We've got a chance to supply a big toy brand with a desk robot that draws for children from three years up. It should look like a snowman, with a scarf and a lit face that changes expression. The child puts in a picture card, and it says the word and draws the picture with a felt pen on ordinary paper lying in front of it. It also plays music over Bluetooth and works as a clock. We're looking at 50,000 a year. The brand reopens prices every year, so although it sells as a mid-priced toy, cost matters a lot. I don't want us tied to one source for the main bought parts.

It has to fit a child's desk: under 180 mm tall, within 125 mm each way not counting whatever reaches out to draw, and under 600 g. Pictures should be at least 70 by 60 mm. Outlines have to close to about 1 mm, and the pen must clear the paper by at least 2 mm between strokes. The brand's washable markers are fixed: barrel 9 to 10 mm, nose 6.8 mm with its shoulder 15.5 mm behind the tip, up to 10 g. A child should be able to change one alone. The cards are 54 mm wide and under 1 mm thick. There are 150 of them, and we print them, so you can add to the artwork.

It needs two hours of use on a charge, and charging by USB-C overnight is fine. A parent must be able to replace the battery with a screwdriver, without loose screws lying about. It has to pass EN 71-1 and EN IEC 62115, and nothing that moves may hurt a small finger. How you build it and who makes what is up to you.

The designer's answer:

**What the drawing asks for**

The hard targets are a 70 by 60 mm picture outside a body of at most 125 mm, outlines that close to 1 mm, and moving parts that are safe for small fingers. I lay the field out at 80 by 70 mm for some margin. It starts 32 mm ahead of the body, so its far edge is 150 mm ahead of the shoulders.

The loads are small. With about 0.25 N on the nib and friction of 0.4, the drag is 0.1 N. Play and overhang matter more than strength.

**How to reach the paper**

| Choice | Option | Result |
|---|---|---|
| Reach | Crossed slides | 70 mm of travel plus a carriage leaves long open rails outside the shell |
| Reach | One arm, motor at the elbow | a 36 g motor 84 mm out adds 30 mN m of overhang, and five wires run along the arm |
| Reach | **Two arms meeting at the pen** | both motors stay inside and no wires leave the body |
| Lift | Actuator at the pen | weight at the worst place, and a lead across two joints |
| Lift | **Tilt both arms from inside** | the third motor has to lift the other two, but the arms stay plain |
| Drive | Hobby servo | about 1° of dead band is 1.5 mm at the elbow |
| Drive | **Geared stepper** | a half step of 0.088° is 0.13 mm at the elbow |

**Sizing the arms**

The shoulders stand 40 mm apart. The upper arms are 84 mm from shoulder to elbow and the forearms 94 mm, so each side stretches to 178 mm. The far corner of the field is 162 mm from the opposite shoulder.

Over the field a shoulder turns from 7.2° to 85.5° ahead of sideways, between stops at 7° and 92°. The rear stop therefore sets the near corners, with nothing to spare. At the middle of the near edge the forearms open to about 141°. There, play along the forearms triples in the direction toward the body.

**Taking out gearbox backlash**

The 28BYJ-48 stepper is cheap, made by many firms and gives 34 mN m. Its gearbox has a degree or two of backlash, and 1.5° is 2.2 mm at the elbow, which would break the 1 mm target. A torsion spring round each shoulder keeps the gears on one flank. With 0.6 mm wire and 8 coils it gives 0.045 mN m per degree: 14.4 mN m at the rear stop (320°) and 18.2 mN m at the front one (405°).

The worst place is the middle of the near edge:
- Drag, in its worst direction: 0.1 N / sin 141° = 0.16 N along one forearm, × 69 mm = 11 mN m. Joint friction adds about 2.5.
- Spring: 348° × 0.045 = 15.7 mN m, so it wins by about a sixth. Wound 40° less, it would give 13.9 and win by only a few per cent.
- Motor: spring plus drag is about 29 mN m there. I estimate 31 at most over the field, against 34.

At 30 mm/s the shoulder turns at 30 / 69 = 0.43 rad/s, or 25°/s, against 88°/s without load. Strokes near the body should go no faster, and the torque left at that speed has to be tested.

**Lifting the pen**

Both shoulder motors sit on a cradle that rocks on two 3 mm steel pins in open vees. A face cam on the third stepper lifts the cradle's nose, 60 mm ahead of the hinge. At 2.1° the pen rises 108 × tan 2.1° = 4.0 mm at the near edge and 6.5 mm at the far one.

For drawing, the cam drops clear and the paper carries the pen, so the nib still reaches paper that lies up to 1.5 mm low. A spring behind the hinge (0.3 N/mm × 11.7 mm = 3.5 N, at 9.5 mm) takes part of the arms' weight off the nib. That leaves about 0.25 N on it with a 10 g marker, and 0.2 N with the drawn one. The cam needs about 1 N × 8 mm × tan 41° = 7 mN m.

**Joints and pen holder**

Each elbow is a 6 mm post in a bore with 0.1 mm of play. A 1.5 N spring holds the drum's faces together: 1.5 N × 8.5 mm = 13 mN m, against 0.1 N × 47 mm = 5 mN m from the nib at the higher elbow.

The marker stands on the joint axis of the two forearms, so no tip offset enters the sums. Its shoulder drops into a cone, which sets the nib's height without any adjustment. A sprung jaw presses the barrel into a vee with 3.3 N. The child pulls a fin back 1.2 mm to free it.

**Shell, face and cards**

The body splits at the height of the arms. The 9.4 mm slots are then open edges in both halves and need no side cores. The head splits front to rear through its three buttons.

Eight reflective sensors read a code printed on the card. Seven bits give only 128 codes, and there are 150 cards. The card slot is 55 by 2.2 mm.

**Pieces**

At 50,000 a year, moulding suits every plastic piece.

| Pieces | Material | Process and what it asks |
|---|---|---|
| Body, head, scarf, buttons | ABS | moulded, 2.2 mm shell walls, 0.7° draft; side cores only for charging port and card slot |
| Deck, cradle, motor plate, cell door, neck clamp, card tray, light mask | ABS | moulded, posts cored; side cores for the cradle's pin holes |
| Upper arms, forearms, caps, pen sleeve, clamp cover | ABS | moulded, cored from below; zigzag ribs stiffen the upper arms against twist |
| Shoulder hubs, lift cam, clamp jaw | acetal | moulded; these slide or grip shafts |
| Face window, light guide | PC | moulded, smoked and opal |
| Compression springs | stainless 304 | coiled |
| Shoulder springs | stainless 301 | wound, left and right hand |
| Cell pads, speaker gasket | foam | die-cut |
| Five boards | FR4 | etched and soldered |

Bought parts are three steppers, a protected 18650 cell (2,600 mAh), a 36 mm speaker, switches, JST connectors, pins, screws, clips and feet.

**Wiring, assembly and service**

The shoulder motors' leads have slack by the hinge. Sixteen thin cores pass through a 20 by 16 mm neck hole, with 130 mm of spare loop so that the top can lie beside the base while it is plugged in. The main board's plugs can't be swapped, except the three motors', which are alike.

Charging board, lift motor, cradle, deck and cam go into the base from above. The arms are built on the motor plate and lowered in as one unit. Main board, top and cell follow. There are no encoders: at power-on the pen lifts, each arm in turn runs to its front stop and back while the other stays where it parks, and steps are counted from there.

The cell comes out through a door below, held by three captive screws.

**Check against the brief**

- Height: met, 160 mm. Width: met, 112 mm over the ears; depth 105 mm.
- Mass: met by estimate, about 510 g.
- Picture: met, 80 by 70 mm.
- Paper: nothing in the model holds it. A 5 g sheet and the nib press on the desk with 0.3 N, so at a friction below 0.33 the drag of 0.1 N shifts the sheet. A holder has to be worked out.
- Outlines closing to 1 mm: to be tested. Elbow and pen play alone can make (0.1 + 0.1 + 0.15) / 2 × 3 = 0.5 mm at the near edge, and the hubs' 0.14 mm triples too, adding up to 0.4 mm. That leaves under 0.1 mm for bending, so unless the shoulder springs prove to hold the hubs to one side, their bores must be tighter or the field start further out.
- Pen clearance of 2 mm: to be tested. Sag and play should leave about 2.9 mm of the 4.0.
- Markers: barrels of 9 to 10 mm fit. A 10 g marker outweighs the drawn one by 4.6 g, which on the nib would raise drag and friction near the body from 13.5 to about 15 mN m. The lift spring carries it instead (0.045 N × 108 / 9.5 = 0.5 N of its 3.5 N), so 13.5 stands against the shoulder spring's 15.7. The motor needs at most about 31, against its 34. Both margins rest on guessed friction and have to be tested.
- Marker change by a child: to be tested; the spring alone asks for up to 3.8 N, and friction adds to it.
- Cards: met for the slot's size and the 256 codes; reading them is to be tested.
- Lit face, speech, music and clock: not shown yet. The model has the speaker, light pipes and boards that are bare but for switches and plug sockets; lamps, card sensors, USB-C socket and controller have to be laid out on them, then tested. The face can't show digits, so the clock has to speak or draw the time.
- Two hours: to be tested. 9.6 Wh / 3.7 W = 2.6 h. A 2,000 mAh cell of the same size is cheaper, but gives 7.4 Wh / 3.7 W = 2.0 h, with no reserve.
- Overnight charging by USB-C: to be tested once the socket and charger are laid out; 2,600 mAh / 0.4 A = 6.5 h plus the tail.
- Battery change: met, but the spare cell needs its own lead and thermistor, so we have to supply it.
- Fingers: missed. A small one can enter the arm slots. Motor and spring together push with 52 mN m / 32 mm = 1.6 N there. The elbows stay open, at 98° or more: at least 53° between the forearm and the line to the shoulder, plus 45° from the arm's bend. But the two forearms close like scissors at the pen, to 21° when both arms stand at their front stops. So at power-on each arm runs to its front stop while the other stays back where it parks, which keeps the forearms 67° apart, as at the field's far corners. After a power cut in mid-picture the arms don't start from there, and the forearms can close further, or the pen block can run back into the belly; what prevents that has to be worked out. So has the room behind the slots: the picture needs the arms' whole travel, so their stops must move out of a finger's reach, and all else it can touch through a slot must stand a finger's width clear of the arm. The result is then to be tested with EN 71-1 and EN IEC 62115.
- Several sources: met for motors, cell and speaker, and the JST plugs have compatible copies. Missed for the Bluetooth controller, which ties our software to one maker. The software must also run on a second maker's controller, with a main board laid out for each; that work has to be priced. The waisted door screw is a special.
- Cost: not costed. Parts, tools and assembly have to be priced at 50,000 a year before release. The weak spot is 28 different moulded pieces.

I haven't yet put the finger protection, the paper holder, the boards' missing parts or the second controller into the model that follows. All four hold up its release.

design.py (build123d, millimetres) builds the pieces and their assembly, and ends with product, the parts list, where each made piece names the folder of its shop programs. Its other words: bodies: what moves as one, the first standing still; joins: how the copies of a body hold; joints: a tree, each at 0 in the pose drawn; after: joints that move first; holds_by: the pair that keeps a setting, or hand, or load; stops: copies that meet at the end of a range; loops: pins that close a linkage; followers: pushed along until they touch; springs: their two ends; cables: drawn only; order: each copy with the way it comes from, and how far; show: about six seconds of the product at work; comes_out: pulls right out; yearly: how many are made in a year; spec: the ratings, loads, sizes and flows of such a product; drives: what moves each axis; tools: tool points with their payload. Part 1 of 3:

FILE: design.py
"""Snowman drawing robot: a five-bar pen plotter in a toy's shell, with a face of LEDs and a card reader in its head."""

import functools
import math

from build123d import *


# ---- Moulding and screws
draft = 0.7
slope = math.tan(math.radians(draft))
shut_lean = 4  # where a mould's core shuts on its cavity
shut_slope = math.tan(math.radians(shut_lean))
wall = 2.2
thin = 1.6
reveal = 0.3
lip_high = 1.8
play = 0.2
pivot_play, journal_play = 0.1, 0.15  # the linkage's greased pivots, from ground core pins: the elbows; the hubs and the pen
press = 0.08
glue_gap = 0.06
gate_room, gate_notch, gate_window = 0.7, 8, (3.2, 1.6)  # for the vestige of a gate
big_screw, big_pilot, big_clear, big_boss = 2.6, 2.05, 3.0, 5.8
motor_screw, motor_pilot = 2.9, 2.3
small_screw, small_pilot, small_clear, small_boss = 2.2, 1.75, 2.5, 4.6
board_thick = 1.6

# ---- Body: the bowl's flank and heel are arcs; (radius, height) up the dome
foot_high, foot_d = 1, 10
feet = [(-19, -22.5), (19, -22.5), (-18, 25), (18, 25)]
body_r, seam_z, neck_z = 52.5, 36, 88
flank_r, flank_lean, heel_r = 70, 2, 12
dome_rows = [(52.55, 33), (body_r, seam_z), (51.8, 48), (49.6, 60), (44.8, 72), (38.5, 82), (32, 90)]
dome_tangents = [(-0.015, 1), (-0.85, 1)]
floor_z = foot_high + wall
slot_high, slot_from, slot_corner = 9.4, 30.5, 1.5
slot_to = 140
bead_wide, bead_high = 1.8, 0.5
case_screws = [(-12.5, -40.5), (12.5, -40.5), (-22, 36), (22, 36)]
case_joint_z, case_well_d, case_tube_d = 58, 5.6, 8.4
scarf_r, scarf_z, scarf_top = 39.3, 83.4, 89.9
tail_angle, tail_wide, tail_thick, tail_ends = 50, 10.5, 1.7, (68.5, 63.5)

# ---- Deck, cell and charging port
deck_top = seam_z - slot_high / 2
deck_z, deck_r = deck_top - 2, 49.5
deck_screws = [(0, -44.5), (-28.5, 25), (28.5, 25)]
screen_r, screen_top = 39, 40.5
arm_stop_d, arm_stop_top = 6, 37.5
arm_stop_reaches = (28, 14)  # along the arm: the rear stop and the front one, which stands deep in the belly
cell_d, cell_long, cell_y, cell_z = 18.4, 68, 9.5, 13.5
cell_saddle_x = 20
door_size, door_ear, door_ear_top = (68.8, 19.2), 7.2, 4.6
door_trim = gate_room - play  # off the gated end
door_bay_wide, door_bay_end = 24, 32.5  # room for two fingers at the cell's plug
door_screws = [(-24, -6.1), (24, -6.1), (0, 37)]
door_screw_z, door_screw_long, door_waist_d, door_waist_long = door_ear_top - thin, 12, 1.5, 7
clip_d, clip_thick = 4, 0.4  # DIN 6799 E-clip on a door screw's waist
door_thread_z, door_boss_top = door_screw_z + door_waist_long, door_screw_z + door_screw_long + 0.6
foam_x, foam_size, foam_corner, foam_thick, foam_squeeze = 28.5, (8, 12), 1, 2, 0.6
charger_z, charger_size, charger_y = 16, (32, 21.6), 33
charger_screws = [(-12.4, 36.5), (12.4, 36.5)]
port_y, port_size, port_well, port_lamp_x = 45, (9.4, 3.7), (19, 7.5), 7.2  # USB Type-C receptacle, with room for the plug's hood
port_z = charger_z + board_thick + 1.6
supply_notch, supply_notch_wide = (0, 45), 8
main_z, main_r = 69.5, 38.3
main_screws = [(-20, -27), (20, -27), (-11, 32.5), (11, 32.5)]

# ---- Geared stepper, 28BYJ-48
can_d, can_long, can_offset = 28, 19, 8
motor_ears, motor_ear_d, motor_hole_d, motor_ear_thick = 35, 7, 4.2, 1
motor_boss_d, motor_boss_high = 9, 1.5
shaft_d, shaft_af, shaft_long, shaft_flat = 5, 3, 10, 6
shaft_press, shaft_ramp = 0.04, 1.2
lead_box = (17, 14.6, 16.5)

# ---- Cradle and pen lift
hinge_y, pin_d, pin_long, pin_press = 24, 3, 10, 0.02
hinge_z = deck_z - pin_d / 2 - play
lug_x, lug_long, lug_size, lug_float = 17.2, 6.5, 7.6, 0.25
saddle_size = (5.6, 8.4)
saddles = [(side * (lug_x + lug_float + saddle_size[0] / 2), hinge_y) for side in (-1, 1)]
cradle_z, cradle_thick = 25, 2
cradle_posts = [(0, -11.5), (-7.5, 20), (7.5, 20)]
lead_hole, lead_hole_size = (0, 1), (16.5, 7)  # the lift motor's plug passes
plate_z, motor_z, motor_boss_z, motor_turn = 45, 47, 39.5, 60
lift_motor_z, cam_y = 23, -28
cam_d, cam_track, cam_slope, cam_dwell, cam_range = 20, 8, 30, 1.6, (-30, 50)
cam_lug, cam_lug_turn, cam_stop_d = (3.1, 2.4), 30, 3
cam_stop_room = 0.7  # the cam's skirt clears its stops wherever the lift motor sits on its screws
lift_range = (-0.8, 2.1)  # below 0 the cam lets go, and the paper carries the pen
cam_drop, cam_rise = ((hinge_y - cam_y + cam_track) * math.tan(math.radians(abs(end))) for end in lift_range)
follower_d, follower_z, plate_margin = 5, 37, 3.6
# The lift spring bears down on the cradle's tail: it seats both pins in their vees, and leaves the nib about a quarter of a newton with a 10 g marker.
lift_spring_at, lift_spring_d, lift_spring_wire, lift_spring_coils = (0, 33.5), 6, 0.5, 11
lift_spring_z, lift_spring_long, lift_spring_free, tail_half = cradle_z + cradle_thick, 14, 25.7, 5

# ---- Five-bar linkage; a shoulder's angle is that of its elbow, ahead of straight sideways
shoulder_x, shoulder_y = 20, -4.5
arm_out, arm_elbow, arm_bend = 60, (55.5, -63), 28
arm_long = math.hypot(*arm_elbow)
arm_sweep = math.degrees(math.atan2(-arm_elbow[1], arm_elbow[0]))
forearm_long = 94  # the same on both sides
left_angle, right_angle = 30, 41
shoulder_range = (7, 92)
arm_z, arm_high, arm_wide, arm_edge = 32.3, 5.8, 11.5, 1
arm_rib, arm_rib_pitch = 1.4, 6
eye_d, hub_af, hub_flange_d, journal_d = 15, 9.5, 13, 8
hub_z, thrust_z, hub_top = 24.6, 30.3, plate_z - 0.3
drum_d, top_cap_high, bottom_cap_high = 18.6, 1.8, 1.2
drum_blend = 0.5
cap_spigot, cap_spigot_wall = 3, 1
left_z, left_top, right_z, right_top = 39.5, 53.2, 47, 55.6
forearm_high, forearm_wide = 5.6, 10
forearm_wall, forearm_rib, forearm_ribs = 2.5, 1.3, (36, 61)
post_d, post_long, bush_d, washer_d = 6, 9.4, 10.6, 10
# A spring under each elbow's screw keeps the drum's faces together with 1.5 N, so that the forearm can't rock
elbow_spring_d, elbow_spring_wire, elbow_spring_coils, elbow_spring_long, elbow_spring_free = 7.5, 0.5, 2.5, 3.6, 6
bias_d, bias_wire, bias_pitch, bias_coils, bias_preload = 17.6, 0.6, 0.7, 8, 320  # preload in degrees at the rear stop
bias_z, bias_peg_at, bias_peg_d, bias_peg_high, bias_hook, bias_tail = arm_z + arm_high + 0.35, 14.5, 2.4, 3, 120, 1

# ---- Pen holder; x runs from the pen toward the right elbow
pen_d, pen_top, pen_plug_d, pen_plug_high = 9.5, 77, 7.6, 3.8
pen_nose_d, pen_seat_z = 6.8, 15.5
pen_bore, sleeve_bore = 10.7, 10.2  # for barrels of 9 to 10 mm
ring_d, ring_top, ring_edge, collar_d, moat_wide, moat_deep = 22.5, 45.4, 0.5, 18, 1, 1.3
sleeve_d, sleeve_z = 13, 14
sleeve_journal_d, sleeve_flange_d, sleeve_flange_top = 14.6, 17.2, left_z + thin
seat_wide, block_wide, block_end_wide, block_straight, block_neck, block_long, block_top = 19.4, 21, 14, 17, 2.2, 23, 64.3
block_z, block_roof = right_z + forearm_high, block_top - thin
step_x, step_top, step_blend = 32.5, 62.3, 5
mouth_d, mouth_high = 13, 1
fin_x, fin_thick, fin_wide, fin_high = 9.4, 2.2, 12, 7
jaw_travel, jaw_overrun, jaw_tail, jaw_back, jaw_long = 1.2, 0.6, -4.5, 7, 13.5
anvil_angle, anvil_thick, anvil_ramp = 30, 1.3, 1.4
block_screws = [(17.2, -5.3), (17.2, 5.3)]
jaw_spring_d, jaw_spring_wire, jaw_spring_free, jaw_spring_coils = 5.5, 0.5, 21, 9
jaw_spring_z, jaw_spring_end = 58.4, block_long - 0.1 - thin

# ---- Head: (distance from the seam, share of the way from the seam's outline to the bezel's) toward the face
head_y, head_z, head_wide, head_high, head_full = 6, 121, 101, 76.6, 2.6
head_front_rows = [(0, 0), (8, 0.07), (16, 0.23), (23, 0.45), (29, 0.69), (35.4, 1)]
head_rear, head_rear_full = 40, 2.35
chin_z = 90
crown_z, crown_flat, crown_fall = 155.2, 11.7, 8
face_y, face_wall = -30.5, 1.8
window_size, window_corner, window_sunk, window_flange = (70, 50.6), 24, 0.5, 1.1
bezel_wide, bezel_rim, bezel_slope = 5.8, 2.3, 20  # from the window's edge: a narrow rim rises to a crest, and an even bevel falls away from it
ear_x, ear_rim_x, ear_rim_d, ear_root_x, ear_root_d = 56, 52.8, 19.5, 46.5, 26.5
buttons = {"Power": (-20, 14), "Draw": (0, 20), "Mode": (20, 14)}
button_gap, button_top, button_crown, button_travel = 0.3, 160.3, 60, 0.25
button_lean, button_drop = 10, 1.7  # the side buttons follow the crown
button_flange, button_float, button_stop, ledge_size = 1.5, 0.4, 0.6, 1.8
button_gate_x = 3.5  # beside the ledge
eye_x, eye_z, eye_size, segment_wide = 10.6, 125.8, (8, 10), 1.8
brow_z, brow_pitch, brow_d, nose_z, nose_d, mouth_z, mouth_size = 136.3, 4.4, 1.8, 117.5, 2.4, 108, (6.6, 5.8)
card_y, card_slot = 24, (55, 2.2)
card_flare, card_core_long = 4, 50

# ---- Inside the head
head_screws = [(x, head_z + z) for x in (-35.5, 35.5) for z in (-18, 18)]
head_joint_y = -11
neck_size, neck_hole, head_gate_x = (40, 28), (20, 16), 28
neck_screws = [(x, head_y + y) for x in (-14.8, 14.8) for y in (-8.8, 8.8)]
mask_y = face_y + face_wall + window_flange
mask_thick, mask_ear_y, mask_screw_x = 1.5, -15.5, 40.3
face_board_y, face_board_size, face_screw_x = -20, (52, 42), 22
well_play, well_wall, well_y = 0.15, 1, face_board_y - 0.2
guide_y, tie_wide, tie_thick = face_board_y - 1.3, 1.2, 1
key_board_z, key_board_size, key_tab, key_rib, key_rib_x = 144.7, (60, 14), (3.5, 8), 1.3, 31
switch_size, switch_high, plunger_d, plunger_top = 6, 3.5, 3.5, 5
main_top, charger_top, key_top = main_z + board_thick, charger_z + board_thick, key_board_z + board_thick
button_z = key_top + plunger_top
card_z, tray_top, reader_z, reader_size, reader_screw_x = 118, 148, 124, (74, 20), 33
sensor_pitch, sensor_count, sensor_room, tray_thick, card_gap = 6, 8, 1.4, 1.1, 1
tray_y = card_y - card_slot[1] / 2
speaker_d, speaker_y, speaker_rim, speaker_deep, speaker_screw = 36, 35, 3, 8, 22
gasket_thick, gasket_squeeze, gasket_bore = 1.5, 0.5, 32
grille_d, grille_pitch, grille_rings = 1.6, 4, 3

# ---- Plugs. On the main board only the three motors' are alike, and the supply's enters no other socket.
jst = {"PH": (2, 4.5, 6, 8, 0.5, 1.9), "XH": (2.5, 5.75, 7, 9.8, 0.8, 2.4)}  # JST series: pitch, width, height, mated height, wall, length beyond ways x pitch
plug_kinds = {"Two-way": ("PH", 2), "Three-way": ("PH", 3), "Five-way": ("PH", 5), "Six-way": ("PH", 6), "Motor": ("XH", 5), "Supply": ("XH", 2)}
plug_floor, plug_grip = 1.5, 0.02
core_d, supply_core_d, wire_pitch = 0.9, 1.2, 2.54
# (kind, x, y, turn) on the main board
sockets = {"left motor": ("Motor", -19, 20.5, 45), "right motor": ("Motor", 19, 20.5, -45), "lift motor": ("Motor", 0, -27, 0), "supply": ("Supply", 0, 27, 0),
           "face": ("Five-way", 5, -3.5, 0), "reader": ("Six-way", 5.5, 4.5, 0), "keys": ("Three-way", 2.5, 12, 0), "speaker": ("Two-way", 11, 12, 0)}
cell_pins = (0, 28)
face_pads, reader_pads, key_pads, charger_pads = (0, head_z + 18.5), (0, reader_z - 7.5), (10, head_y), (12, 25.5)
lead_notches, notch_wide, notch_r = {"left motor": 133, "right motor": 47, "lift motor": 270, "supply": 90}, 7, 32.5

BASE = (Align.CENTER, Align.CENTER, Align.MIN)
CUT = Mode.SUBTRACT


# ---------------------------------------------------------------- shared features
def level(z):
    return Plane.XY.offset(z)


def upright(y):
    """The plane across the robot at y, seen from the front; it faces -y."""
    return Plane.XZ.offset(-y)


def peg(root, tip, d, mode=Mode.ADD, taper=slope):
    """A boss or a cored hole, d across at its tip and wider toward its root by the draft."""
    run = Vector(tip) - Vector(root)
    with Locations(Plane(origin=root, z_dir=run)):
        if taper:
            Cone(d / 2 + run.length * taper, d / 2, run.length, align=BASE, mode=mode)
        else:
            Cylinder(d / 2, run.length, align=BASE, mode=mode)


def pin_hole(mouth, bottom, d):
    peg(mouth, bottom, d, CUT, 0)


def pilot(mouth, bottom, d):
    """The cored hole for a thread-forming screw."""
    taper = math.tan(math.radians(0.55))
    peg(mouth, bottom, d + 0.08 - 2 * taper * (Vector(bottom) - Vector(mouth)).length, CUT, taper)


def oblong(plane, size, corner=0, places=((0, 0),), turn=0):
    with BuildSketch(plane) as outline:
        with Locations(*places):
            RectangleRounded(*size, corner, rotation=turn) if corner else Rectangle(*size, rotation=turn)
    return outline.sketch


def grown(size, by):
    return tuple(v + 2 * by for v in size)


def double_d(plane, more=0.0):
    """The stepper's shaft, 5 mm with 3 mm across flats."""
    with BuildSketch(plane) as outline:
        Circle((shaft_d + more) / 2)
        Rectangle(shaft_af + more, 2 * shaft_d, mode=Mode.INTERSECT)
    return outline.sketch


def round_edges(part, z, radius, where=lambda edge: True):
    fillet([e for e in part.edges().filter_by(Plane.XY) if abs(e.center().Z - z) < 0.01 and where(e)], radius)


def lead_in(centre, d, size=0.4):
    """Chamfers the end of a shaft or the mouth of a bore that is about d across."""
    chamfer([e for e in edges().filter_by(GeomType.CIRCLE) if (e.arc_center - Vector(centre)).length < 0.01 and abs(2 * e.radius - d) < 0.4], size)


def polar(r, angle, centre=(0, 0)):
    return centre[0] + r * math.cos(math.radians(angle)), centre[1] + r * math.sin(math.radians(angle))


def motor_holes(shaft, angle):
    """The two ears of a stepper whose can lies toward angle from its shaft."""
    can = polar(can_offset, angle, shaft)
    return [polar(motor_ears / 2, angle + side, can) for side in (-90, 90)]


shoulders = [(-shoulder_x, shoulder_y), (shoulder_x, shoulder_y)]
motor_turns = [180 - motor_turn, motor_turn]
shoulder_motor_holes = [hole for at, angle in zip(shoulders, motor_turns) for hole in motor_holes(at, angle)]
lift_motor_holes = motor_holes((0, cam_y), 90)
stop_offset = (arm_wide + arm_stop_d) / 2 + (arm_stop_top - arm_z) * slope
arm_stops = [polar(stop_offset, arm_sweep - end + turn, polar(reach, arm_sweep - end, shoulders[1])) for end, reach, turn in zip(shoulder_range, arm_stop_reaches, (90, -90))]


# ---------------------------------------------------------------- body
@functools.cache
def bowl(inset=0.0):
    """The solid inside the bowl's floor, heel and flank, less a wall of inset; it reaches just past the lip."""
    floor, top = foot_high + inset, seam_z + lip_high + reveal + play
    with BuildPart() as solid:
        with BuildSketch(Plane.XZ) as side:
            with Locations(polar(flank_r, 180 - flank_lean, (body_r, seam_z))):
                Circle(flank_r - inset)
            with Locations((0, floor)):
                Rectangle(flank_r, top - floor, align=Align.MIN, mode=Mode.INTERSECT)
            fillet(side.vertices().group_by(Axis.Y)[0].sort_by(Axis.X)[-1], heel_r - inset)
        revolve(axis=Axis.Z)
    return solid.part


@functools.cache
def dome(inset=0.0):
    """The solid inside the dome's flank, less a wall of inset."""
    flank = Edge.make_spline([(r, 0, z) for r, z in dome_rows], [Vector(r, 0, z).normalized() for r, z in dome_tangents])
    spots = [flank.position_at(k / 20) + Vector(0, inset, 0).cross(-flank.tangent_at(k / 20)) for k in range(21)]
    with BuildPart() as solid:
        with BuildSketch(Plane.XZ):
            with BuildLine():
                side = Spline([(p.X, p.Z) for p in spots])
                Polyline(side @ 1, (0, spots[-1].Z), (0, spots[0].Z), side @ 0)
            make_face()
        revolve(axis=Axis.Z)
    return solid.part


def arm_slots(way):
    """What the bowl (-1) or the dome (1) has of both arm slots."""
    past = lip_high + 1
    with BuildPart() as slots:
        with BuildSketch(level(seam_z - way * past)):
            Circle(body_r + 5)
            Circle(body_r - 6, mode=CUT)
            Polygon((0, 0), *[polar(2 * body_r, angle - 90) for angle in (slot_from, 90, slot_to)], align=None, mode=Mode.INTERSECT)
        extrude(amount=way * (past + slot_high / 2), taper=shut_lean)  # the ends lean, so that the mould shuts there without rubbing
        fillet([e for e in slots.edges().filter_by(GeomType.LINE) if abs(e.center().Z - seam_z - way * slot_high / 2) < 0.01], slot_corner)
        mirror(about=Plane.YZ)
    return slots.part


def slot_beads():
    """The low rim round each arm slot."""
    half, more, crest = slot_high / 2 + bead_wide, math.degrees(bead_wide / body_r), body_r + bead_high
    with BuildPart() as beads:
        with BuildSketch(Plane.XZ.rotated((0, 0, slot_from - more - 90))):
            Polygon((body_r - 1.4, seam_z - half), (crest - 0.3, seam_z - half), (crest, seam_z), (crest - 0.3, seam_z + half), (body_r - 1.4, seam_z + half), align=None)
        revolve(axis=Axis.Z, revolution_arc=slot_to - slot_from + 2 * more)
        fillet(beads.edges().filter_by(GeomType.LINE).filter_by(Plane.XY), slot_corner + bead_wide)
        mirror(about=Plane.YZ)
    return beads.part


def port_opening():
    """What the side core forms: the well for the plug's hood, the USB Type-C window and the charge lamp's hole."""
    with BuildPart() as opening:
        extrude(oblong(upright(port_y), port_well, 2, [(0, port_z)]), -45, taper=-2)
        extrude(oblong(upright(port_y), port_size, 1.6, [(0, port_z)]), 1.7)
        peg((port_lamp_x, port_y, port_z), (port_lamp_x, port_y - 1.7, port_z), 1.5, taper=0)
    return opening.part


def door_plan(plane, more=0.0, plate=True):
    """The cell door with the bay under the cell's plug and its three ears, or the ears alone."""
    with BuildSketch(plane) as plan:
        for x, y in door_screws:
            root = door_bay_end - 0.5 if y > cell_y else cell_y - door_size[1] / 2 + 0.5
            with Locations((x, (y + root) / 2)):
                SlotCenterToCenter(abs(y - root), door_ear + 2 * more, rotation=90)
        if plate:
            add(oblong(Plane.XY, grown(door_size, more), 1.5, [(0, cell_y)]))
            add(oblong(Plane.XY, grown((door_bay_wide, door_bay_end - cell_y), more), 3, [(0, (door_bay_end + cell_y) / 2)]))
    return plan.sketch


def door_opening():
    with BuildPart() as opening:
        extrude(door_plan(level(0), play + 0.05), door_ear_top, taper=draft)
    return opening.part


def make_base_bowl():
    with BuildPart() as fittings:
        for x, y in case_screws:
            peg((x, y, 0), (x, y, case_joint_z), case_tube_d)
        for x, y in deck_screws:
            peg((x, y, 0), (x, y, deck_z), big_boss - 0.4)
        for x, y in lift_motor_holes:
            peg((x, y, 0), (x, y, lift_motor_z - motor_ear_thick), big_boss)
        for x, y in charger_screws:
            peg((x, y, 0), (x, y, charger_z), small_boss)
        for x, y in door_screws:
            peg((x, y, 0), (x, y, door_ear_top + thin), door_ear + 2 * thin + 2 * play)
            peg((x, y, 0), (x, y, door_boss_top), small_boss)
        extrude(oblong(level(deck_z), saddle_size, 0, saddles), -deck_z, taper=-draft)
        extrude(oblong(level(deck_z), (4, 2), 0, [(math.copysign(abs(x) - 4, x), y) for x, y in deck_screws[1:]]), -deck_z, taper=-draft)
        extrude(oblong(level(cell_z), (thin, 10), 0, [(side * (door_size[0] / 2 + 1.3), cell_y) for side in (-1, 1)]), -cell_z, taper=-draft)
        extrude(oblong(level(port_z + port_well[1] / 2 + 1.6), (port_well[0] + 3, 8), 0, [(0, port_y + 3)]), -port_z - 2, taper=-draft)
        with BuildSketch(Plane.YZ):
            with Locations((hinge_y, hinge_z - pin_d / math.sqrt(2))):  # a 90 degree vee for each hinge pin
                half = (pin_d + play) / 2
                Polygon((0, 0), (half, half), (half + 0.1, 2 * pin_d), (-half - 0.1, 2 * pin_d), (-half, half), align=None)
        extrude(amount=lug_x - lug_long + pin_long + 2 * lug_float, both=True, mode=CUT)
    with BuildPart() as inner:
        add(bowl(wall / 2))
        with Locations((0, 0, seam_z)):
            Cylinder(body_r - wall - 1, 30, align=BASE)
        add(fittings.part, mode=Mode.INTERSECT)
    with BuildPart() as base:
        add(bowl())
        add(slot_beads())
        split(bisect_by=level(seam_z), keep=Keep.BOTTOM)
        peg((0, 0, seam_z), (0, 0, seam_z + lip_high + reveal), 2 * body_r - wall - play, taper=0)
        add(bowl(wall), mode=CUT)
        add(arm_slots(-1), mode=CUT)
        add(inner.part)
        add(port_opening(), mode=CUT)
        add(door_opening(), mode=CUT)
        for x, y in door_screws:
            pin_hole((x, y, door_ear_top), (x, y, door_ear_top + clip_thick + play), clip_d + 0.6)
            peg((x, y, door_ear_top), (x, y, door_thread_z), small_clear, CUT)  # the undone screw's thread lies here
            pilot((x, y, door_thread_z), (x, y, door_boss_top), small_pilot)
        extrude(oblong(level(0), (2.8, 4.6), 1, saddles), hinge_z - 4, taper=draft, mode=CUT)
        for x, y in case_screws:
            peg((x, y, 0), (x, y, case_joint_z - 2), case_well_d, CUT)
            pin_hole((x, y, case_joint_z), (x, y, case_joint_z - 2), big_clear)
        for x, y in deck_screws:
            pilot((x, y, deck_z), (x, y, deck_z - 14), big_pilot)
        for x, y in lift_motor_holes:
            peg((x, y, 0), (x, y, lift_motor_z - 10), 3.2, CUT)
            pilot((x, y, lift_motor_z - motor_ear_thick), (x, y, lift_motor_z - 10), motor_pilot)
        for x, y in charger_screws:
            pilot((x, y, charger_z), (x, y, charger_z - 9.5), small_pilot)
    return base.part


@functools.cache
def dome_room(inset):
    with BuildPart() as room:
        add(dome(inset))
        split(bisect_by=level(neck_z - inset), keep=Keep.BOTTOM)
        if inset > 0:
            round_edges(room, neck_z - inset, wall)
    return room.part


def wedge(z, rise=slope):
    """All above a floor at z that rises to both sides of the head's seam, as a rule by the draft."""
    with BuildPart() as solid:
        with BuildSketch(Plane.YZ):
            Polygon((head_y - 60, z + 60 * rise), (head_y, z), (head_y + 60, z + 60 * rise), (head_y + 60, z + 90), (head_y - 60, z + 90), align=None)
        extrude(amount=70, both=True)
    return solid.part


def make_body_dome():
    with BuildPart() as bosses:
        for x, y in case_screws:
            peg((x, y, neck_z), (x, y, case_joint_z), big_boss)
        add(dome(wall / 2), mode=Mode.INTERSECT)
    with BuildPart() as neck:
        extrude(oblong(level(neck_z - 1), grown(neck_size, 3), 8, [(0, head_y)]), 4)
        add(wedge(chin_z), mode=CUT)
    with BuildPart() as recess:
        extrude(oblong(level(neck_z - 3), neck_size, 5, [(0, head_y)]), 2.8)
        round_edges(recess, neck_z - 0.2, wall / 2)
    with BuildPart() as shell:
        add(dome_room(0))
        add(slot_beads())
        split(bisect_by=level(seam_z + reveal), keep=Keep.TOP)
        add(neck.part)
        add(dome_room(wall), mode=CUT)
        pin_hole((0, 0, seam_z), (0, 0, seam_z + lip_high + reveal + play), 2 * body_r - wall + play)
        add(arm_slots(1), mode=CUT)
        add(bosses.part)
        add(recess.part, mode=CUT)
        extrude(oblong(level(neck_z - 3), neck_hole, 5, [(0, head_y)]), 6, mode=CUT)
        for x, y in neck_screws:
            pin_hole((x, y, neck_z - 3), (x, y, chin_z + 1), big_clear)
        for x, y in case_screws:
            pilot((x, y, case_joint_z), (x, y, case_joint_z + 11), big_pilot)
    return shell.part


def make_scarf():
    with BuildPart() as tail:
        with BuildSketch(Plane.XZ.rotated((0, 0, tail_angle))) as outline:
            half = tail_wide / 2
            Polygon((0.5 - half, tail_ends[0]), (half - 0.5, tail_ends[1]), (half, scarf_z + 1.5), (-half, scarf_z + 1.5), align=None)
            fillet(outline.vertices().sort_by(Axis.Y)[:2], 0.6)
        extrude(amount=60)
        add(dome(-tail_thick), mode=Mode.INTERSECT)
    with BuildPart() as hollow:
        peg((0, 0, scarf_z), (0, 0, neck_z + 0.03), 2 * scarf_r - 5, taper=0.06)
        round_edges(hollow, neck_z + 0.03, 1)
    with BuildPart() as scarf:
        peg((0, 0, scarf_z), (0, 0, scarf_top), 2 * scarf_r - 1.2, taper=0.6 / (scarf_top - scarf_z))
        round_edges(scarf, scarf_top, 1.6)
        add(tail.part)
        add(dome_room(-0.03), mode=CUT)
        add(hollow.part, mode=CUT)
        extrude(oblong(level(neck_z), grown(neck_size, 3 + play), 8 + play, [(0, head_y)]), 3, mode=CUT)
        extrude(oblong(level(neck_z), (2 * head_gate_x + gate_notch, gate_notch), 2, [(0, head_y)]), 3, mode=CUT)  # clears the head's gates
    return scarf.part


def make_cell_door():
    with BuildPart() as saddle:
        extrude(oblong(level(floor_z), (1.3, cell_d), 0, [(x, cell_y) for x in (-cell_saddle_x, cell_saddle_x)]), cell_z - 4.5 - floor_z, taper=draft)
        with Locations((0, cell_y, cell_z)):
            Cylinder(cell_d / 2, cell_long, rotation=(0, 90, 0), mode=CUT)
    with BuildPart() as door:
        extrude(door_plan(level(foot_high)), wall)
        extrude(oblong(level(foot_high), (2 * door_trim, door_size[1]), 0, [(door_size[0] / 2, cell_y)]), wall, mode=CUT)
        add(bowl(), mode=Mode.INTERSECT)
        extrude(door_plan(level(floor_z), plate=False), door_ear_top - floor_z)
        add(saddle.part)
        for x, y in door_screws:
            pin_hole((x, y, foot_high), (x, y, door_screw_z), 4.8)
            pin_hole((x, y, foot_high), (x, y, door_ear_top), small_clear)
    return door.part


def make_cell_foam():
    with BuildPart() as foam:
        extrude(oblong(Plane.XY, foam_size, foam_corner), foam_thick)
    return foam.part


# ---------------------------------------------------------------- deck, cradle and lift
def make_deck():
    with BuildPart() as deck:
        peg((0, 0, deck_z), (0, 0, deck_top), 2 * deck_r, taper=0)
        for angle in (slot_from - 1, slot_to + 1):
            for side in (-1, 1):
                turn = side * angle - 90
                extrude(oblong(level(screen_top), (deck_r - screen_r - 0.4, 1.3), 0, [polar((deck_r + screen_r) / 2, turn)], turn), deck_top - screen_top, taper=-draft)
        for x, y in main_screws:
            peg((x, y, deck_top), (x, y, main_z), 6.2)
            peg((x, y, deck_z), (x, y, main_z - 8), 3.6, CUT)
            pilot((x, y, main_z), (x, y, main_z - 8), big_pilot)
        foam_z = cell_z + cell_d / 2 + foam_thick - foam_squeeze
        extrude(oblong(level(foam_z), (1.3, foam_size[1] - 2), 0, [(side * foam_x + dx, cell_y) for side in (-1, 1) for dx in (-2, 2)]), deck_z - foam_z, taper=-draft)
        seat, bore = lift_spring_z + lift_spring_long, lift_spring_d + 0.6
        peg((*lift_spring_at, deck_top), (*lift_spring_at, seat + thin), bore + 2 * thin)
        peg((*lift_spring_at, deck_z), (*lift_spring_at, seat), bore, CUT)
        lead_in((*lift_spring_at, deck_z), bore, 0.6)
        for end, side in zip(cam_range, (1, -1)):
            at = polar((cam_lug[1] + cam_stop_d) / 2, cam_lug_turn - end + side * 90, polar(cam_d / 2 + cam_stop_d / 2 + cam_stop_room, cam_lug_turn - end, (0, cam_y)))
            peg((*at, deck_top), (*at, deck_top + 2.4), cam_stop_d, taper=0)
        for x, y in [(side * x, y) for x, y in arm_stops for side in (-1, 1)]:
            peg((x, y, deck_top), (x, y, arm_stop_top), arm_stop_d)
            peg((x, y, deck_z), (x, y, arm_stop_top - thin), arm_stop_d - 2 * thin, CUT)
        keys = [(x + math.copysign(0.3, x), y + side * (saddle_size[1] / 2 + play + wall / 2)) for x, y in saddles for side in (-1, 1)]
        extrude(oblong(level(deck_z), (saddle_size[0] - 0.6, wall), 0, keys), -2.5)
        with BuildSketch(level(deck_z)):
            with Locations(*shoulders):
                Circle(hub_flange_d / 2 + 1)
            with Locations(*case_screws):
                Circle(case_tube_d / 2 + 0.6)
            with Locations(*deck_screws):
                Circle(big_clear / 2)
            with Locations((0, cam_y)):
                Circle(5.5)
            with Locations((supply_notch[0], supply_notch[1] + supply_notch_wide / 2)):
                SlotCenterToCenter(supply_notch_wide, supply_notch_wide, rotation=90)
            with Locations((0, shoulder_y)):
                SlotOverall(23, 8, rotation=90)
            with Locations((0, hinge_y - 2)):
                RectangleRounded(2 * (lug_x + lug_float + play), 12.4, 0.5)
            with Locations((0, -deck_r)):
                Rectangle(4 * gate_notch, 2 * gate_room)
        extrude(amount=deck_top - deck_z, mode=CUT)
    return deck.part


def make_cradle():
    with BuildPart() as cradle:
        with BuildSketch(level(cradle_z)) as outline:
            Polygon((-shoulder_x - 7, shoulder_y - 7), (0, cradle_posts[0][1] - 4.5), (shoulder_x + 7, shoulder_y - 7), (shoulder_x + 7, shoulder_y + 5), (lug_x - 1, hinge_y - 8),
                    (lug_x - 1, hinge_y + 2), (1 - lug_x, hinge_y + 2), (1 - lug_x, hinge_y - 8), (-shoulder_x - 7, shoulder_y + 5), align=None)
            fillet(outline.vertices().filter_by(lambda v: v.Y < hinge_y), 5)
            with Locations((0, (hinge_y + lift_spring_at[1]) / 2)):
                SlotCenterToCenter(lift_spring_at[1] - hinge_y, 2 * tail_half, rotation=90)
        extrude(amount=cradle_thick)
        peg((*lift_spring_at, lift_spring_z), (*lift_spring_at, lift_spring_z + 3), lift_spring_d - 2 * lift_spring_wire - 0.3, taper=0)
        peg((*lift_spring_at, cradle_z), (*lift_spring_at, lift_spring_z + 1.5), 2, CUT)
        lugs = oblong(level(cradle_z), (lug_long + 1.2, lug_size), 0, [(side * (lug_x - lug_long / 2 - 0.6), hinge_y) for side in (-1, 1)])
        for end in (hinge_z + lug_size / 2, hinge_z - lug_size / 2):
            extrude(lugs, end - cradle_z, taper=draft)
        for x, y in shoulders:
            peg((x, y, cradle_z), (x, y, thrust_z), hub_flange_d - 1)
            peg((x, y, thrust_z), (x, y, cradle_z), journal_d + journal_play, CUT)
            lead_in((x, y, thrust_z), journal_d + journal_play, 0.5)
        for x, y in cradle_posts:
            peg((x, y, cradle_z), (x, y, plate_z), big_boss)
            peg((x, y, cradle_z), (x, y, plate_z - 8), 3.2, CUT)
            pilot((x, y, plate_z), (x, y, plate_z - 8), big_pilot)
        for side in (-1, 1):
            pin_hole((side * lug_x, hinge_y, hinge_z), (side * (lug_x - lug_long), hinge_y, hinge_z), pin_d - pin_press)
        extrude(oblong(level(cradle_z), lead_hole_size, 1.5, [lead_hole]), cradle_thick, mode=CUT)
    return cradle.part


follower_at = (0, cam_y - cam_track, follower_z)


def motor_plate_outline(plane, inset=0.0):
    outer = shoulder_motor_holes[2]
    half = [(5, follower_at[1] - 5), (19, -22), (outer[0] + plate_margin, outer[1] - 5), (outer[0] + plate_margin, outer[1] + 6), (26, 18), (11, hinge_y + 0.5)]
    with BuildSketch(plane) as outline:
        Polygon(*half, *[(-x, y) for x, y in half[::-1]], align=None)
        fillet(outline.vertices(), 4)
        if inset:
            offset(amount=-inset)
    return outline.sketch


def make_motor_plate():
    with BuildPart() as plate:
        extrude(motor_plate_outline(level(motor_z)), plate_z - 2.5 - motor_z, taper=draft)
        extrude(motor_plate_outline(level(plate_z - 2.5), 1.3), 2.5, mode=CUT)
        for x, y in shoulder_motor_holes:
            peg((x, y, plate_z), (x, y, motor_boss_z), big_boss)
            pilot((x, y, motor_z), (x, y, motor_boss_z), motor_pilot)
        for x, y in cradle_posts:
            peg((x, y, plate_z), (x, y, plate_z - 1.5), big_boss + 2.6, taper=0)
            pin_hole((x, y, plate_z - 1.5), (x, y, plate_z), big_boss + play)
            pin_hole((x, y, plate_z), (x, y, motor_z), big_clear)
        for x, y in shoulders:
            pin_hole((x, y, plate_z), (x, y, motor_z), motor_boss_d + play)
            lead_in((x, y, motor_z), motor_boss_d + play)
        with BuildSketch(Plane.XZ.offset(-follower_at[1])):
            with BuildLine():
                r, z = follower_d / 2, follower_at[2]
                Polyline((r, z), (r + (plate_z - z) * slope, plate_z), (0, plate_z), (0, z - r))
                RadiusArc((0, z - r), (r, z), -r)
            make_face()
        revolve(axis=Axis(follower_at, (0, 0, 1)))
        peg((*follower_at[:2], motor_z), follower_at, 2, CUT)
        extrude(oblong(level(plate_z), lead_hole_size, 1.5, [lead_hole]), motor_z - plate_z, mode=CUT)
    return plate.part


def shaft_socket(mouth, way):
    """The seat for a stepper's shaft, whose face lies at height mouth; way is the shaft's direction. The shaft may be 0.6 longer than drawn.
    The round part only guides; ramps turn the shaft's flats into line before they grip."""
    ramp, half = mouth + way * (shaft_long - shaft_flat + 0.6), (shaft_af - shaft_press) / 2
    with BuildPart(mode=Mode.PRIVATE) as entry:
        with BuildSketch(Plane.XZ):
            side = [(shaft_d / 2 + 0.2, mouth), (shaft_d / 2 + 0.2, ramp), (half, ramp + way * shaft_ramp)]
            Polygon(*side, *[(-x, z) for x, z in side[::-1]], align=None)
        extrude(amount=shaft_d, both=True)
        peg((0, 0, mouth), (0, 0, mouth + way * shaft_long), shaft_d + shaft_press, Mode.INTERSECT, 0)
    add(entry.part, mode=CUT)
    extrude(double_d(level(mouth), -shaft_press), way * (shaft_long + 0.6), mode=CUT)


def make_lift_cam():
    """A face cam with three dwells: clear of the follower, level with the paper for setting other pens, and lifted. Its skirt rides on the deck. The origin is on the motor's face."""
    skirt, ball, r = deck_top - lift_motor_z, follower_z - lift_motor_z, follower_d / 2
    grade, foot = math.tan(math.radians(cam_slope)), cam_dwell / 2 + r * math.tan(math.radians(cam_slope / 2))

    def below_the_track(by):
        with BuildPart() as solid:
            with BuildSketch(Plane.XZ):
                track = [(cam_d, cam_rise), (foot + cam_rise / grade, cam_rise), (foot, 0), (-cam_dwell / 2, 0), (-cam_dwell / 2 - cam_drop / grade, -cam_drop), (-cam_d, -cam_drop)]
                Polygon((-cam_d, 0), (cam_d, 0), *[(x, ball - r + z - by) for x, z in track], align=None)
            extrude(amount=cam_d, both=True)
        return solid.part

    with BuildPart() as hollow:
        peg((0, 0, skirt), (0, 0, skirt + 8), cam_d - 2 * thin - 0.2)
        add(below_the_track(1.8), mode=Mode.INTERSECT)
    with BuildPart() as cam:
        peg((0, 0, skirt), (0, 0, skirt + 8), cam_d - 0.2)
        add(below_the_track(0), mode=Mode.INTERSECT)
        extrude(oblong(level(skirt), (cam_lug[0] + 1, cam_lug[1]), 0, [polar(cam_d / 2 + cam_lug[0] / 2 - 0.5, cam_lug_turn)], cam_lug_turn), 2.4)
        add(hollow.part, mode=CUT)
        for end in (ball - r + cam_rise, motor_boss_high + 0.7):
            peg((0, 0, skirt + 2), (0, 0, end), 8.3 - 2 * slope * abs(end - skirt - 2))
        shaft_socket(0, 1)
        lead_in((0, 0, motor_boss_high + 0.7), shaft_d)
    return cam.part


def hub_key(plane, more=0.0):
    with BuildSketch(plane) as outline:
        RegularPolygon((hub_af + more) / 2, 6, major_radius=False)
    return outline.sketch


def make_shoulder_hub():
    with BuildPart() as hub:
        peg((0, 0, thrust_z), (0, 0, hub_z), journal_d)
        lead_in((0, 0, hub_z), journal_d)
        peg((0, 0, thrust_z), (0, 0, arm_z), hub_flange_d, taper=0)
        extrude(hub_key(level(arm_z)), hub_top - arm_z, taper=draft)
        chamfer(hub.edges().group_by(Axis.Z)[-1], 0.4)
        shaft_socket(motor_z, -1)
        lead_in((0, 0, hub_top), shaft_d)
        peg((0, 0, hub_z), (0, 0, motor_z - shaft_long - 2.2), 4.6, CUT)
    return hub.part


# ---------------------------------------------------------------- arms
def drum(at, z0, z1, open_end):
    """Hollows half an elbow, from z0 to z1, into a cup that is open at the top (1) or at the bottom (-1), for the cap's spigot."""
    mouth, web = (z1, z0 + thin) if open_end > 0 else (z0, z1 - thin)
    bore = drum_d - 2 * thin
    peg((*at, mouth), (*at, web), bore - 2 * slope * abs(mouth - web), CUT)
    lead_in((*at, mouth), bore, 0.3)


def blend_to_drum(at, z, high):
    """Rounds the corner in which a forearm, from z up, meets its drum."""
    def in_corner(edge):
        spots = [edge @ share for share in (0, 0.5, 1)]
        return all(abs(math.hypot(p.X - at[0], p.Y) - drum_d / 2) < 0.2 and p.X < at[0] and abs(p.Y) < forearm_wide / 2 + 0.01 and p.Z < z + high + 0.01 for p in spots) and spots[1].Z > z + 0.01
    fillet(edges().filter_by(in_corner), drum_blend)


def elbow_post(at, z, way):
    """The post that the other half turns on; the washer-head screw seats on its end."""
    peg((*at, z), (*at, z + way * post_long), post_d)
    lead_in((*at, z + way * post_long), post_d)
    pilot((*at, z + way * post_long), (*at, z - way * 2), big_pilot)


def elbow_bush(at, z, way):
    """The post's bore, and behind it the elbow spring's recess; the bush ends just short of the screw's washer."""
    end = z + way * (post_long - play)
    peg((*at, z + way), (*at, end), bush_d)
    peg((*at, z - way), (*at, end), post_d + pivot_play, CUT)
    peg((*at, end), (*at, z + way * (post_long - elbow_spring_long)), elbow_spring_d + 0.4, CUT)
    lead_in((*at, z), post_d + pivot_play, 0.3)


def upper_arm_line():
    with BuildLine() as line:
        FilletPolyline((0, 0), (arm_out, 0), arm_elbow, radius=arm_bend)
    return line.wire()


def upper_arm_plan(plane, wide):
    with BuildSketch(plane) as plan:
        with BuildLine():
            add(upper_arm_line())
            offset(amount=wide / 2)
        make_face()
    return plan.sketch


def upper_arm_pockets():
    """Triangular pockets under the arm: the zigzag rib between them keeps it from twisting while the pen lifts."""
    line, first = upper_arm_line(), eye_d / 2 + 0.8
    span, half = line.length - first - drum_d / 2 - 0.8, arm_wide / 2 - wall + arm_rib / 2
    count = round(span / arm_rib_pitch)
    shares = [(first + k * span / count) / line.length for k in range(count + 1)]
    corners = [line @ share + (line % share).cross(Vector(0, 0, half * (-1) ** k)) for k, share in enumerate([shares[0], *shares, shares[-1]])]
    with BuildSketch(level(arm_z + arm_high - wall)) as pockets:
        for triangle in zip(corners, corners[1:], corners[2:]):
            with BuildSketch(mode=Mode.PRIVATE) as pocket:
                make_face(Wire.make_polygon(triangle).edges())
                offset(amount=-arm_rib / 2)
                fillet(pocket.vertices(), 0.7)
            add(pocket.sketch)
    return pockets.sketch


def upper_arm(top, post):
    with BuildPart() as arm:
        extrude(upper_arm_plan(level(arm_z), arm_wide), arm_high, taper=1)
        round_edges(arm, arm_z + arm_high, arm_edge)
        extrude(upper_arm_pockets(), wall - arm_high, taper=-1, mode=CUT)
        peg((0, 0, arm_z), (0, 0, hub_top), eye_d - 0.3)
        peg((bias_peg_at, 0, arm_z + arm_high), (bias_peg_at, 0, arm_z + arm_high + bias_peg_high), bias_peg_d, taper=0)
        peg((*arm_elbow, arm_z), (*arm_elbow, top - play), drum_d - 2 * slope * (top - arm_z))
        peg((*arm_elbow, top - play), (*arm_elbow, top), drum_d - 1.6, taper=0)
        drum(arm_elbow, arm_z, top - play, -1)
        elbow_post(arm_elbow, top, 1) if post else elbow_bush(arm_elbow, top, -1)
        extrude(hub_key(level(arm_z), -press), hub_top - arm_z, taper=draft, mode=CUT)
    return arm.part


def make_left_upper_arm():
    with BuildPart() as arm:
        add(mirror(upper_arm(left_z, True), about=Plane.YZ, mode=Mode.PRIVATE))
    return arm.part


def make_right_upper_arm():
    return upper_arm(right_z, False)


def bias_path(angle):
    """The right bias spring's wire about its shoulder, with the arm at angle: how far it winds (degrees), and its legs, which hook round the arm's peg and the motor plate's rear boss."""
    boss = Vector(shoulder_motor_holes[3]) - Vector(shoulders[1])
    reaches = [(bias_peg_at, (bias_peg_d + bias_wire) / 2), (boss.length, (big_boss + 0.1 + bias_wire) / 2)]
    leans = [math.acos((bias_d / 2 + hook) / far) for far, hook in reaches]
    start = arm_sweep - angle + math.degrees(leans[0])
    wound = 360 * bias_coils + math.degrees(math.atan2(boss.Y, boss.X) - leans[1]) - start
    legs = []
    for (far, hook), lean, turned_by, way in zip(reaches, leans, (0, wound), (-1, 1)):
        with BuildLine(mode=Mode.PRIVATE) as leg:
            straight = Line((bias_d / 2, 0), (bias_d / 2, way * far * math.sin(lean)))
            bend = JernArc(straight @ 1, straight % 1, hook, -way * bias_hook)
            tail = PolarLine(bend @ 1, bias_tail, direction=bend % 1)
        place = Location((0, 0, bias_z + bias_pitch * turned_by / 360), start + turned_by)
        legs.append([place * stretch.edge() for stretch in (straight, bend, tail)])
    return wound, legs


def bias_spring(angle):
    legs, thick = [Wire(leg) for leg in bias_path(angle)[1]], bias_wire + 0.04
    with BuildPart() as spring:
        add(Pos(0, 0, bias_z - thick / 2) * coil(bias_d + thick, thick, (legs[1] @ 0).Z - bias_z + thick))
        for leg in legs:
            with BuildSketch(Plane(origin=leg @ 0, z_dir=leg % 0)):
                Circle(bias_wire / 2)
            sweep(path=leg)
    return spring.part

def make_left_bias_spring():
    with BuildPart() as spring:
        add(mirror(bias_spring(left_angle), about=Plane.YZ, mode=Mode.PRIVATE))
    return spring.part


def make_right_bias_spring():
    return bias_spring(right_angle)


def forearm_channel(z, start, ribs):
    """The coring under a forearm, from x = start to the elbow, with its cross ribs."""
    with BuildPart() as channel:
        extrude(oblong(level(z), (forearm_long - start, forearm_wide - 2 * forearm_wall), 1, [((forearm_long + start) / 2, 0)]), forearm_high - wall, taper=1)
        peg((forearm_long, 0, z + 10), (forearm_long, 0, z), drum_d - 0.4, CUT)
        extrude(oblong(level(z), (forearm_rib, forearm_wide), 0, [(x, 0) for x in ribs]), forearm_high, taper=-draft, mode=CUT)
    return channel.part


def pen_ring():
    with BuildPart() as ring:
        peg((0, 0, left_z), (0, 0, ring_top), ring_d)
        round_edges(ring, ring_top, ring_edge)
    return ring.part


def make_left_forearm():
    """The collar that stands in the ring is the pen pivot's bush."""
    elbow, collar_top = (forearm_long, 0), right_z - play
    with BuildPart() as arm:
        extrude(oblong(level(left_z), (forearm_long, forearm_wide), 0, [(forearm_long / 2, 0)]), forearm_high, taper=1)
        round_edges(arm, left_z + forearm_high, arm_edge)
        peg((*elbow, left_z), (*elbow, left_top - top_cap_high), drum_d - 0.3)
        blend_to_drum(elbow, left_z, forearm_high)
        add(pen_ring())
        peg((0, 0, ring_top), (0, 0, ring_top - moat_deep), collar_d + 2 * moat_wide + 0.1, CUT)
        peg((0, 0, left_z + 1), (0, 0, collar_top), collar_d)
        round_edges(arm, collar_top, 0.3)
        add(forearm_channel(left_z, ring_d / 2 + 0.3, forearm_ribs), mode=CUT)
        drum(elbow, left_z, left_top - top_cap_high, 1)
        elbow_bush(elbow, left_z, 1)
        pin_hole((0, 0, left_z), (0, 0, sleeve_flange_top), sleeve_flange_d + 2 * gate_room)
        peg((0, 0, sleeve_flange_top), (0, 0, collar_top), sleeve_journal_d + journal_play, CUT)
        lead_in((0, 0, sleeve_flange_top), sleeve_journal_d + journal_play, 0.3)
    return arm.part


def block_plan(plane, wide, end_wide, end, inset=0.0, corner=0.0, neck=0.0):
    """A round nose, straight sides and a taper to the end, which may run out in a straight neck."""
    half = [(0, -wide / 2), (block_straight, -wide / 2), *([(end - neck, -end_wide / 2)] if neck else []), (end, -end_wide / 2)]
    with BuildSketch(plane) as plan:
        with BuildLine():
            side = Polyline(*half, *[(x, -y) for x, y in half[::-1]])
            ThreePointArc(side @ 1, (-wide / 2, 0), side @ 0)
        make_face()
        fillet(plan.vertices().filter_by(lambda v: abs(v.X - block_straight) < 0.01), 6)
        if neck:
            fillet(plan.vertices().filter_by(lambda v: abs(v.X - end + neck) < 0.01), 1)
        if inset:
            offset(amount=-inset)
        if corner:
            fillet(plan.vertices().filter_by(lambda v: abs(v.X - end) < 0.01), corner)
    return plan.sketch


def step_window():
    """A window in the foot of the right forearm's step, cored from below, clears the clamp cover's gate."""
    with BuildPart() as window:
        top = block_z + gate_window[1]
        extrude(oblong(level(top), (2 * thin, gate_window[0]), 0, [(block_long + thin / 2, 0)]), right_z - top, taper=-shut_lean)
    return window.part


def make_right_forearm():
    elbow, step_long = (forearm_long, 0), step_x - block_long
    with BuildPart() as step:
        with BuildSketch(Plane.XZ) as side:
            Polygon((block_long - 2, right_z), (forearm_long, right_z), (forearm_long, block_z), (step_x + 0.3, block_z), (step_x, step_top), (block_long + 0.2, step_top),
                    (block_long, block_z), (block_long - 2, block_z), align=None)
            fillet(side.vertices().filter_by(lambda v: abs(v.X - step_x - 0.3) < 0.01), step_blend)
            fillet(side.vertices().filter_by(lambda v: abs(v.X - step_x) < 0.01), 1.2)
        extrude(amount=forearm_wide, both=True)
        extrude(oblong(level(right_z), (2 * forearm_long, forearm_wide), 0, [(forearm_long / 2, 0)]), 20, taper=1, mode=Mode.INTERSECT)
        fillet([e for e in step.edges() if abs(e.center().Y) > 4 and e.center().Z > block_z - 0.01 and block_long + 1 < e.center().X < forearm_long - 1], arm_edge)
    with BuildPart() as coring:
        extrude(block_plan(level(right_z), seat_wide, forearm_wide, block_long + 1, 1.3), forearm_high - 2, taper=1)
        peg((0, 0, block_z), (0, 0, right_z), collar_d, CUT)
        extrude(oblong(level(right_z), (step_long - 2 * thin, forearm_wide - 2 * thin), 1, [(block_long + step_long / 2 + 0.2, 0)]), step_top - right_z - thin, taper=1)
    with BuildPart() as arm:
        extrude(block_plan(level(right_z), seat_wide, forearm_wide, block_long + 1), forearm_high, taper=1)
        add(step.part)
        peg((*elbow, right_z), (*elbow, right_top - top_cap_high), drum_d - 0.2)
        blend_to_drum(elbow, right_z, forearm_high)
        add(coring.part, mode=CUT)
        add(step_window(), mode=CUT)
        add(forearm_channel(right_z, step_x, forearm_ribs[1:]), mode=CUT)
        drum(elbow, right_z, right_top - top_cap_high, 1)
        elbow_post(elbow, right_z, -1)
        # The sleeve goes in dry, up to its shoulder. Cement is run into the chamfer on top, and a trap above the shoulder keeps it from the pivot
        peg((0, 0, right_z), (0, 0, block_z), sleeve_d + glue_gap, CUT)
        lead_in((0, 0, block_z), sleeve_d + glue_gap, 0.3)
        pin_hole((0, 0, right_z), (0, 0, right_z + 1.2), sleeve_d + 0.8)
        rest = jaw_spring_z - jaw_spring_d / 2 - 0.1
        extrude(oblong(level(block_z), (10, 1.2), 0, [(jaw_spring_end - 6, 0)]), rest - block_z, taper=draft)  # under the jaw spring
        for x, y in block_screws:
            pin_hole((x, y, right_z), (x, y, block_z), small_clear)
    return arm.part


def elbow_cap(high):
    """The origin is on the drum's rim; the spigot is cemented into the drum, so that a child can't pull the cap off."""
    spigot = drum_d - 2 * thin - glue_gap - 2 * slope * cap_spigot
    with BuildPart() as cap:
        Cylinder(drum_d / 2 - 0.1, high, align=BASE)
        round_edges(cap, high, high / 2)
        peg((0, 0, 0), (0, 0, -cap_spigot), spigot)
        lead_in((0, 0, -cap_spigot), spigot, 0.3)
        peg((0, 0, -cap_spigot), (0, 0, 0), spigot - 2 * cap_spigot_wall, CUT)
    return cap.part


def make_top_cap():
    return elbow_cap(top_cap_high)


def make_bottom_cap():
    return elbow_cap(bottom_cap_high)


# ---------------------------------------------------------------- pen holder
def make_pen_sleeve():
    """The marker's shoulder drops into the cone at the bottom, which centres it and sets the nib's height."""
    top = block_z - play
    with BuildPart() as sleeve:
        peg((0, 0, left_z), (0, 0, sleeve_z), sleeve_d - 0.5)
        round_edges(sleeve, sleeve_z, 0.6)
        peg((0, 0, left_z), (0, 0, sleeve_flange_top), sleeve_flange_d, taper=0)
        peg((0, 0, sleeve_flange_top), (0, 0, right_z), sleeve_journal_d)
        peg((0, 0, right_z), (0, 0, top), sleeve_d)
        lead_in((0, 0, top), sleeve_d, 0.3)
        with BuildSketch(Plane.XZ):
            lip, bore = pen_nose_d / 2 + play, sleeve_bore / 2
            seat = [(r, pen_seat_z + r - pen_nose_d / 2) for r in (lip, bore)]
            Polygon((0, sleeve_z), (lip - 0.05, sleeve_z), *seat, (bore + (top - seat[1][1]) * slope, top), (0, top), align=None)
        revolve(axis=Axis.Z, mode=CUT)
    return sleeve.part


def cover_plan(plane, inset=0.0, corner=0.0):
    return block_plan(plane, block_wide, block_end_wide, block_long - 0.1, inset, corner, block_neck)


def make_clamp_cover():
    """Two ribs make the vee that the jaw presses the marker into; jaw and spring are loaded from below."""
    with BuildPart() as cover:
        extrude(cover_plan(level(block_z), corner=0.9), block_top - block_z, taper=1)
        round_edges(cover, block_top, 0.6)
        peg((0, 0, block_top), (0, 0, block_top + mouth_high), mouth_d, taper=0)
        round_edges(cover, block_top + mouth_high, 0.5)
        extrude(cover_plan(level(block_z), thin), block_roof - block_z, taper=draft, mode=CUT)
        for x, y in block_screws:
            peg((x, y, block_roof), (x, y, block_z), small_boss - 0.3)
            extrude(oblong(level(block_z + 1), (3.4, 2.4), 0, [(x + 0.7, y * 1.2)], math.copysign(35, -y)), block_roof - block_z - 1, taper=-draft)
            pilot((x, y, block_z), (x, y, block_roof - 1), small_pilot)
        near, far = pen_d / 2 - anvil_ramp * slope, block_wide / 2 - 1
        for turn in (180 - anvil_angle, 180 + anvil_angle):
            extrude(oblong(level(block_roof), (far - near, anvil_thick), 0, [polar((near + far) / 2, turn)], turn), block_z + 3 - block_roof, taper=draft)
        pin_hole((0, 0, block_roof), (0, 0, block_top + mouth_high), pen_bore)
        peg((0, 0, block_roof), (0, 0, block_roof - anvil_ramp), pen_d, CUT, (pen_bore - pen_d) / 2 / anvil_ramp)
        lead_in((0, 0, block_top + mouth_high), pen_bore, 0.3)
        keeper = jaw_spring_z + jaw_spring_d / 2 + 0.2
        extrude(oblong(level(keeper), (6.5, 1.2), 0, [(jaw_spring_end - 2.75, 0)]), block_roof - keeper, taper=-draft)
        slot = (fin_thick + jaw_travel + jaw_overrun, fin_wide + 0.4)
        extrude(oblong(level(block_roof), slot, 0.2, [(fin_x + (jaw_travel - jaw_overrun) / 2, 0)]), thin, mode=CUT)
    return cover.part


def spring_pocket():
    """Open behind; its sides lean, so that the mould shuts along them without rubbing."""
    high = jaw_spring_z + jaw_spring_d / 2 + 0.2 - block_z
    with BuildPart() as pocket:
        with BuildSketch(Plane.YZ.offset(jaw_back - 1)):
            with Locations((0, block_z)):
                Trapezoid(jaw_spring_d + 0.6 + 2 * (jaw_spring_z - block_z) * shut_slope, high, 90 - shut_lean, align=(Align.CENTER, Align.MIN))
        extrude(amount=12)
        extrude(oblong(level(block_z), (10, 10), 0, [(jaw_back + 5 - high * slope, 0)]), high, taper=draft, mode=Mode.INTERSECT)
    return pocket.part


def make_clamp_jaw():
    """Two tails reach past the marker, and lengthen the guide between floor and roof so that the fin can't cock it."""
    top, half, face = block_roof - play, block_wide / 2 - thin - 0.3, pen_d / 2
    with BuildPart() as fin:
        with BuildSketch(Plane.YZ.offset(fin_x)):
            with Locations((0, top)):
                Ellipse(fin_wide / 2, block_top + fin_high - top)
        extrude(amount=fin_thick, both=True)
        extrude(oblong(level(top), (fin_thick, 2 * fin_wide), 0, [(fin_x, 0)]), 12, taper=draft, mode=Mode.INTERSECT)
    with BuildPart() as jaw:
        with BuildSketch(level(block_z)):
            fork = pen_bore / 2 + 0.1
            side = [(face, fork - 2), (face - 2, fork), (jaw_tail, fork), (jaw_tail, fork + 1.3), (jaw_overrun, half), (jaw_long, half)]
            Polygon(*side[::-1], *[(x, -y) for x, y in side], align=None)
        extrude(amount=top - block_z, taper=draft)
        peg((0, 0, top), (0, 0, top - anvil_ramp), pen_d - play, CUT, 0.6)  # leads a marker in
        add(spring_pocket(), mode=CUT)
        extrude(oblong(level(block_z), (jaw_long - face - 1.2, 2.6), 1, [((jaw_long + face) / 2 - 0.7, side * (half - 2.7)) for side in (-1, 1)]), top - block_z - thin, taper=draft, mode=CUT)
        add(fin.part)
    return jaw.part


def coil(d, wire, long):
    with BuildPart() as spring:
        Cylinder(d / 2, long, align=BASE)
        Cylinder(d / 2 - wire, long, align=BASE, mode=CUT)
    return spring.part


def make_jaw_spring():
    return coil(jaw_spring_d, jaw_spring_wire, jaw_spring_end - jaw_back)


def make_lift_spring():
    return coil(lift_spring_d, lift_spring_wire, lift_spring_long)


def make_elbow_spring():
    return coil(elbow_spring_d, elbow_spring_wire, elbow_spring_long)


# ---------------------------------------------------------------- head
def oval(y, half_wide, half_high, share=0.0, more=0.0):
    """The head's outline across the robot at y. It goes over, by share, into the window's outline grown by more."""
    centre_x, centre_z = (size / 2 - window_corner for size in window_size)
    spots = []
    for k in range(24):
        u, v = polar(1, 15 * k - 90)
        spot = Vector(half_wide * u, 0, half_high * v) / (abs(u) ** head_full + abs(v) ** head_full) ** (1 / head_full)
        centre = Vector(max(-centre_x, min(centre_x, spot.X)), 0, max(-centre_z, min(centre_z, spot.Z)))
        beside_window = centre + (spot - centre).normalized() * (window_corner + more) if share else spot
        spots.append(Vector(0, y, head_z) + spot + (beside_window - spot) * share)
    return Wire([Edge.make_spline(spots, periodic=True, parameters=list(range(25)))])


def ceiling(z):
    """All below the crown's underside, which keeps the buttons' flanges in; it falls away over the side buttons."""
    with BuildPart() as solid:
        for y in (-60, 0, 60):
            with BuildSketch(upright(head_y + y)):
                top = z - abs(y) * slope
                eaves = top - (70 - crown_flat) * math.tan(math.radians(crown_fall))
                Polygon((-70, 0), (70, 0), (70, eaves), (crown_flat, top), (-crown_flat, top), (-70, eaves), align=None)
        loft(ruled=True)
    return solid.part
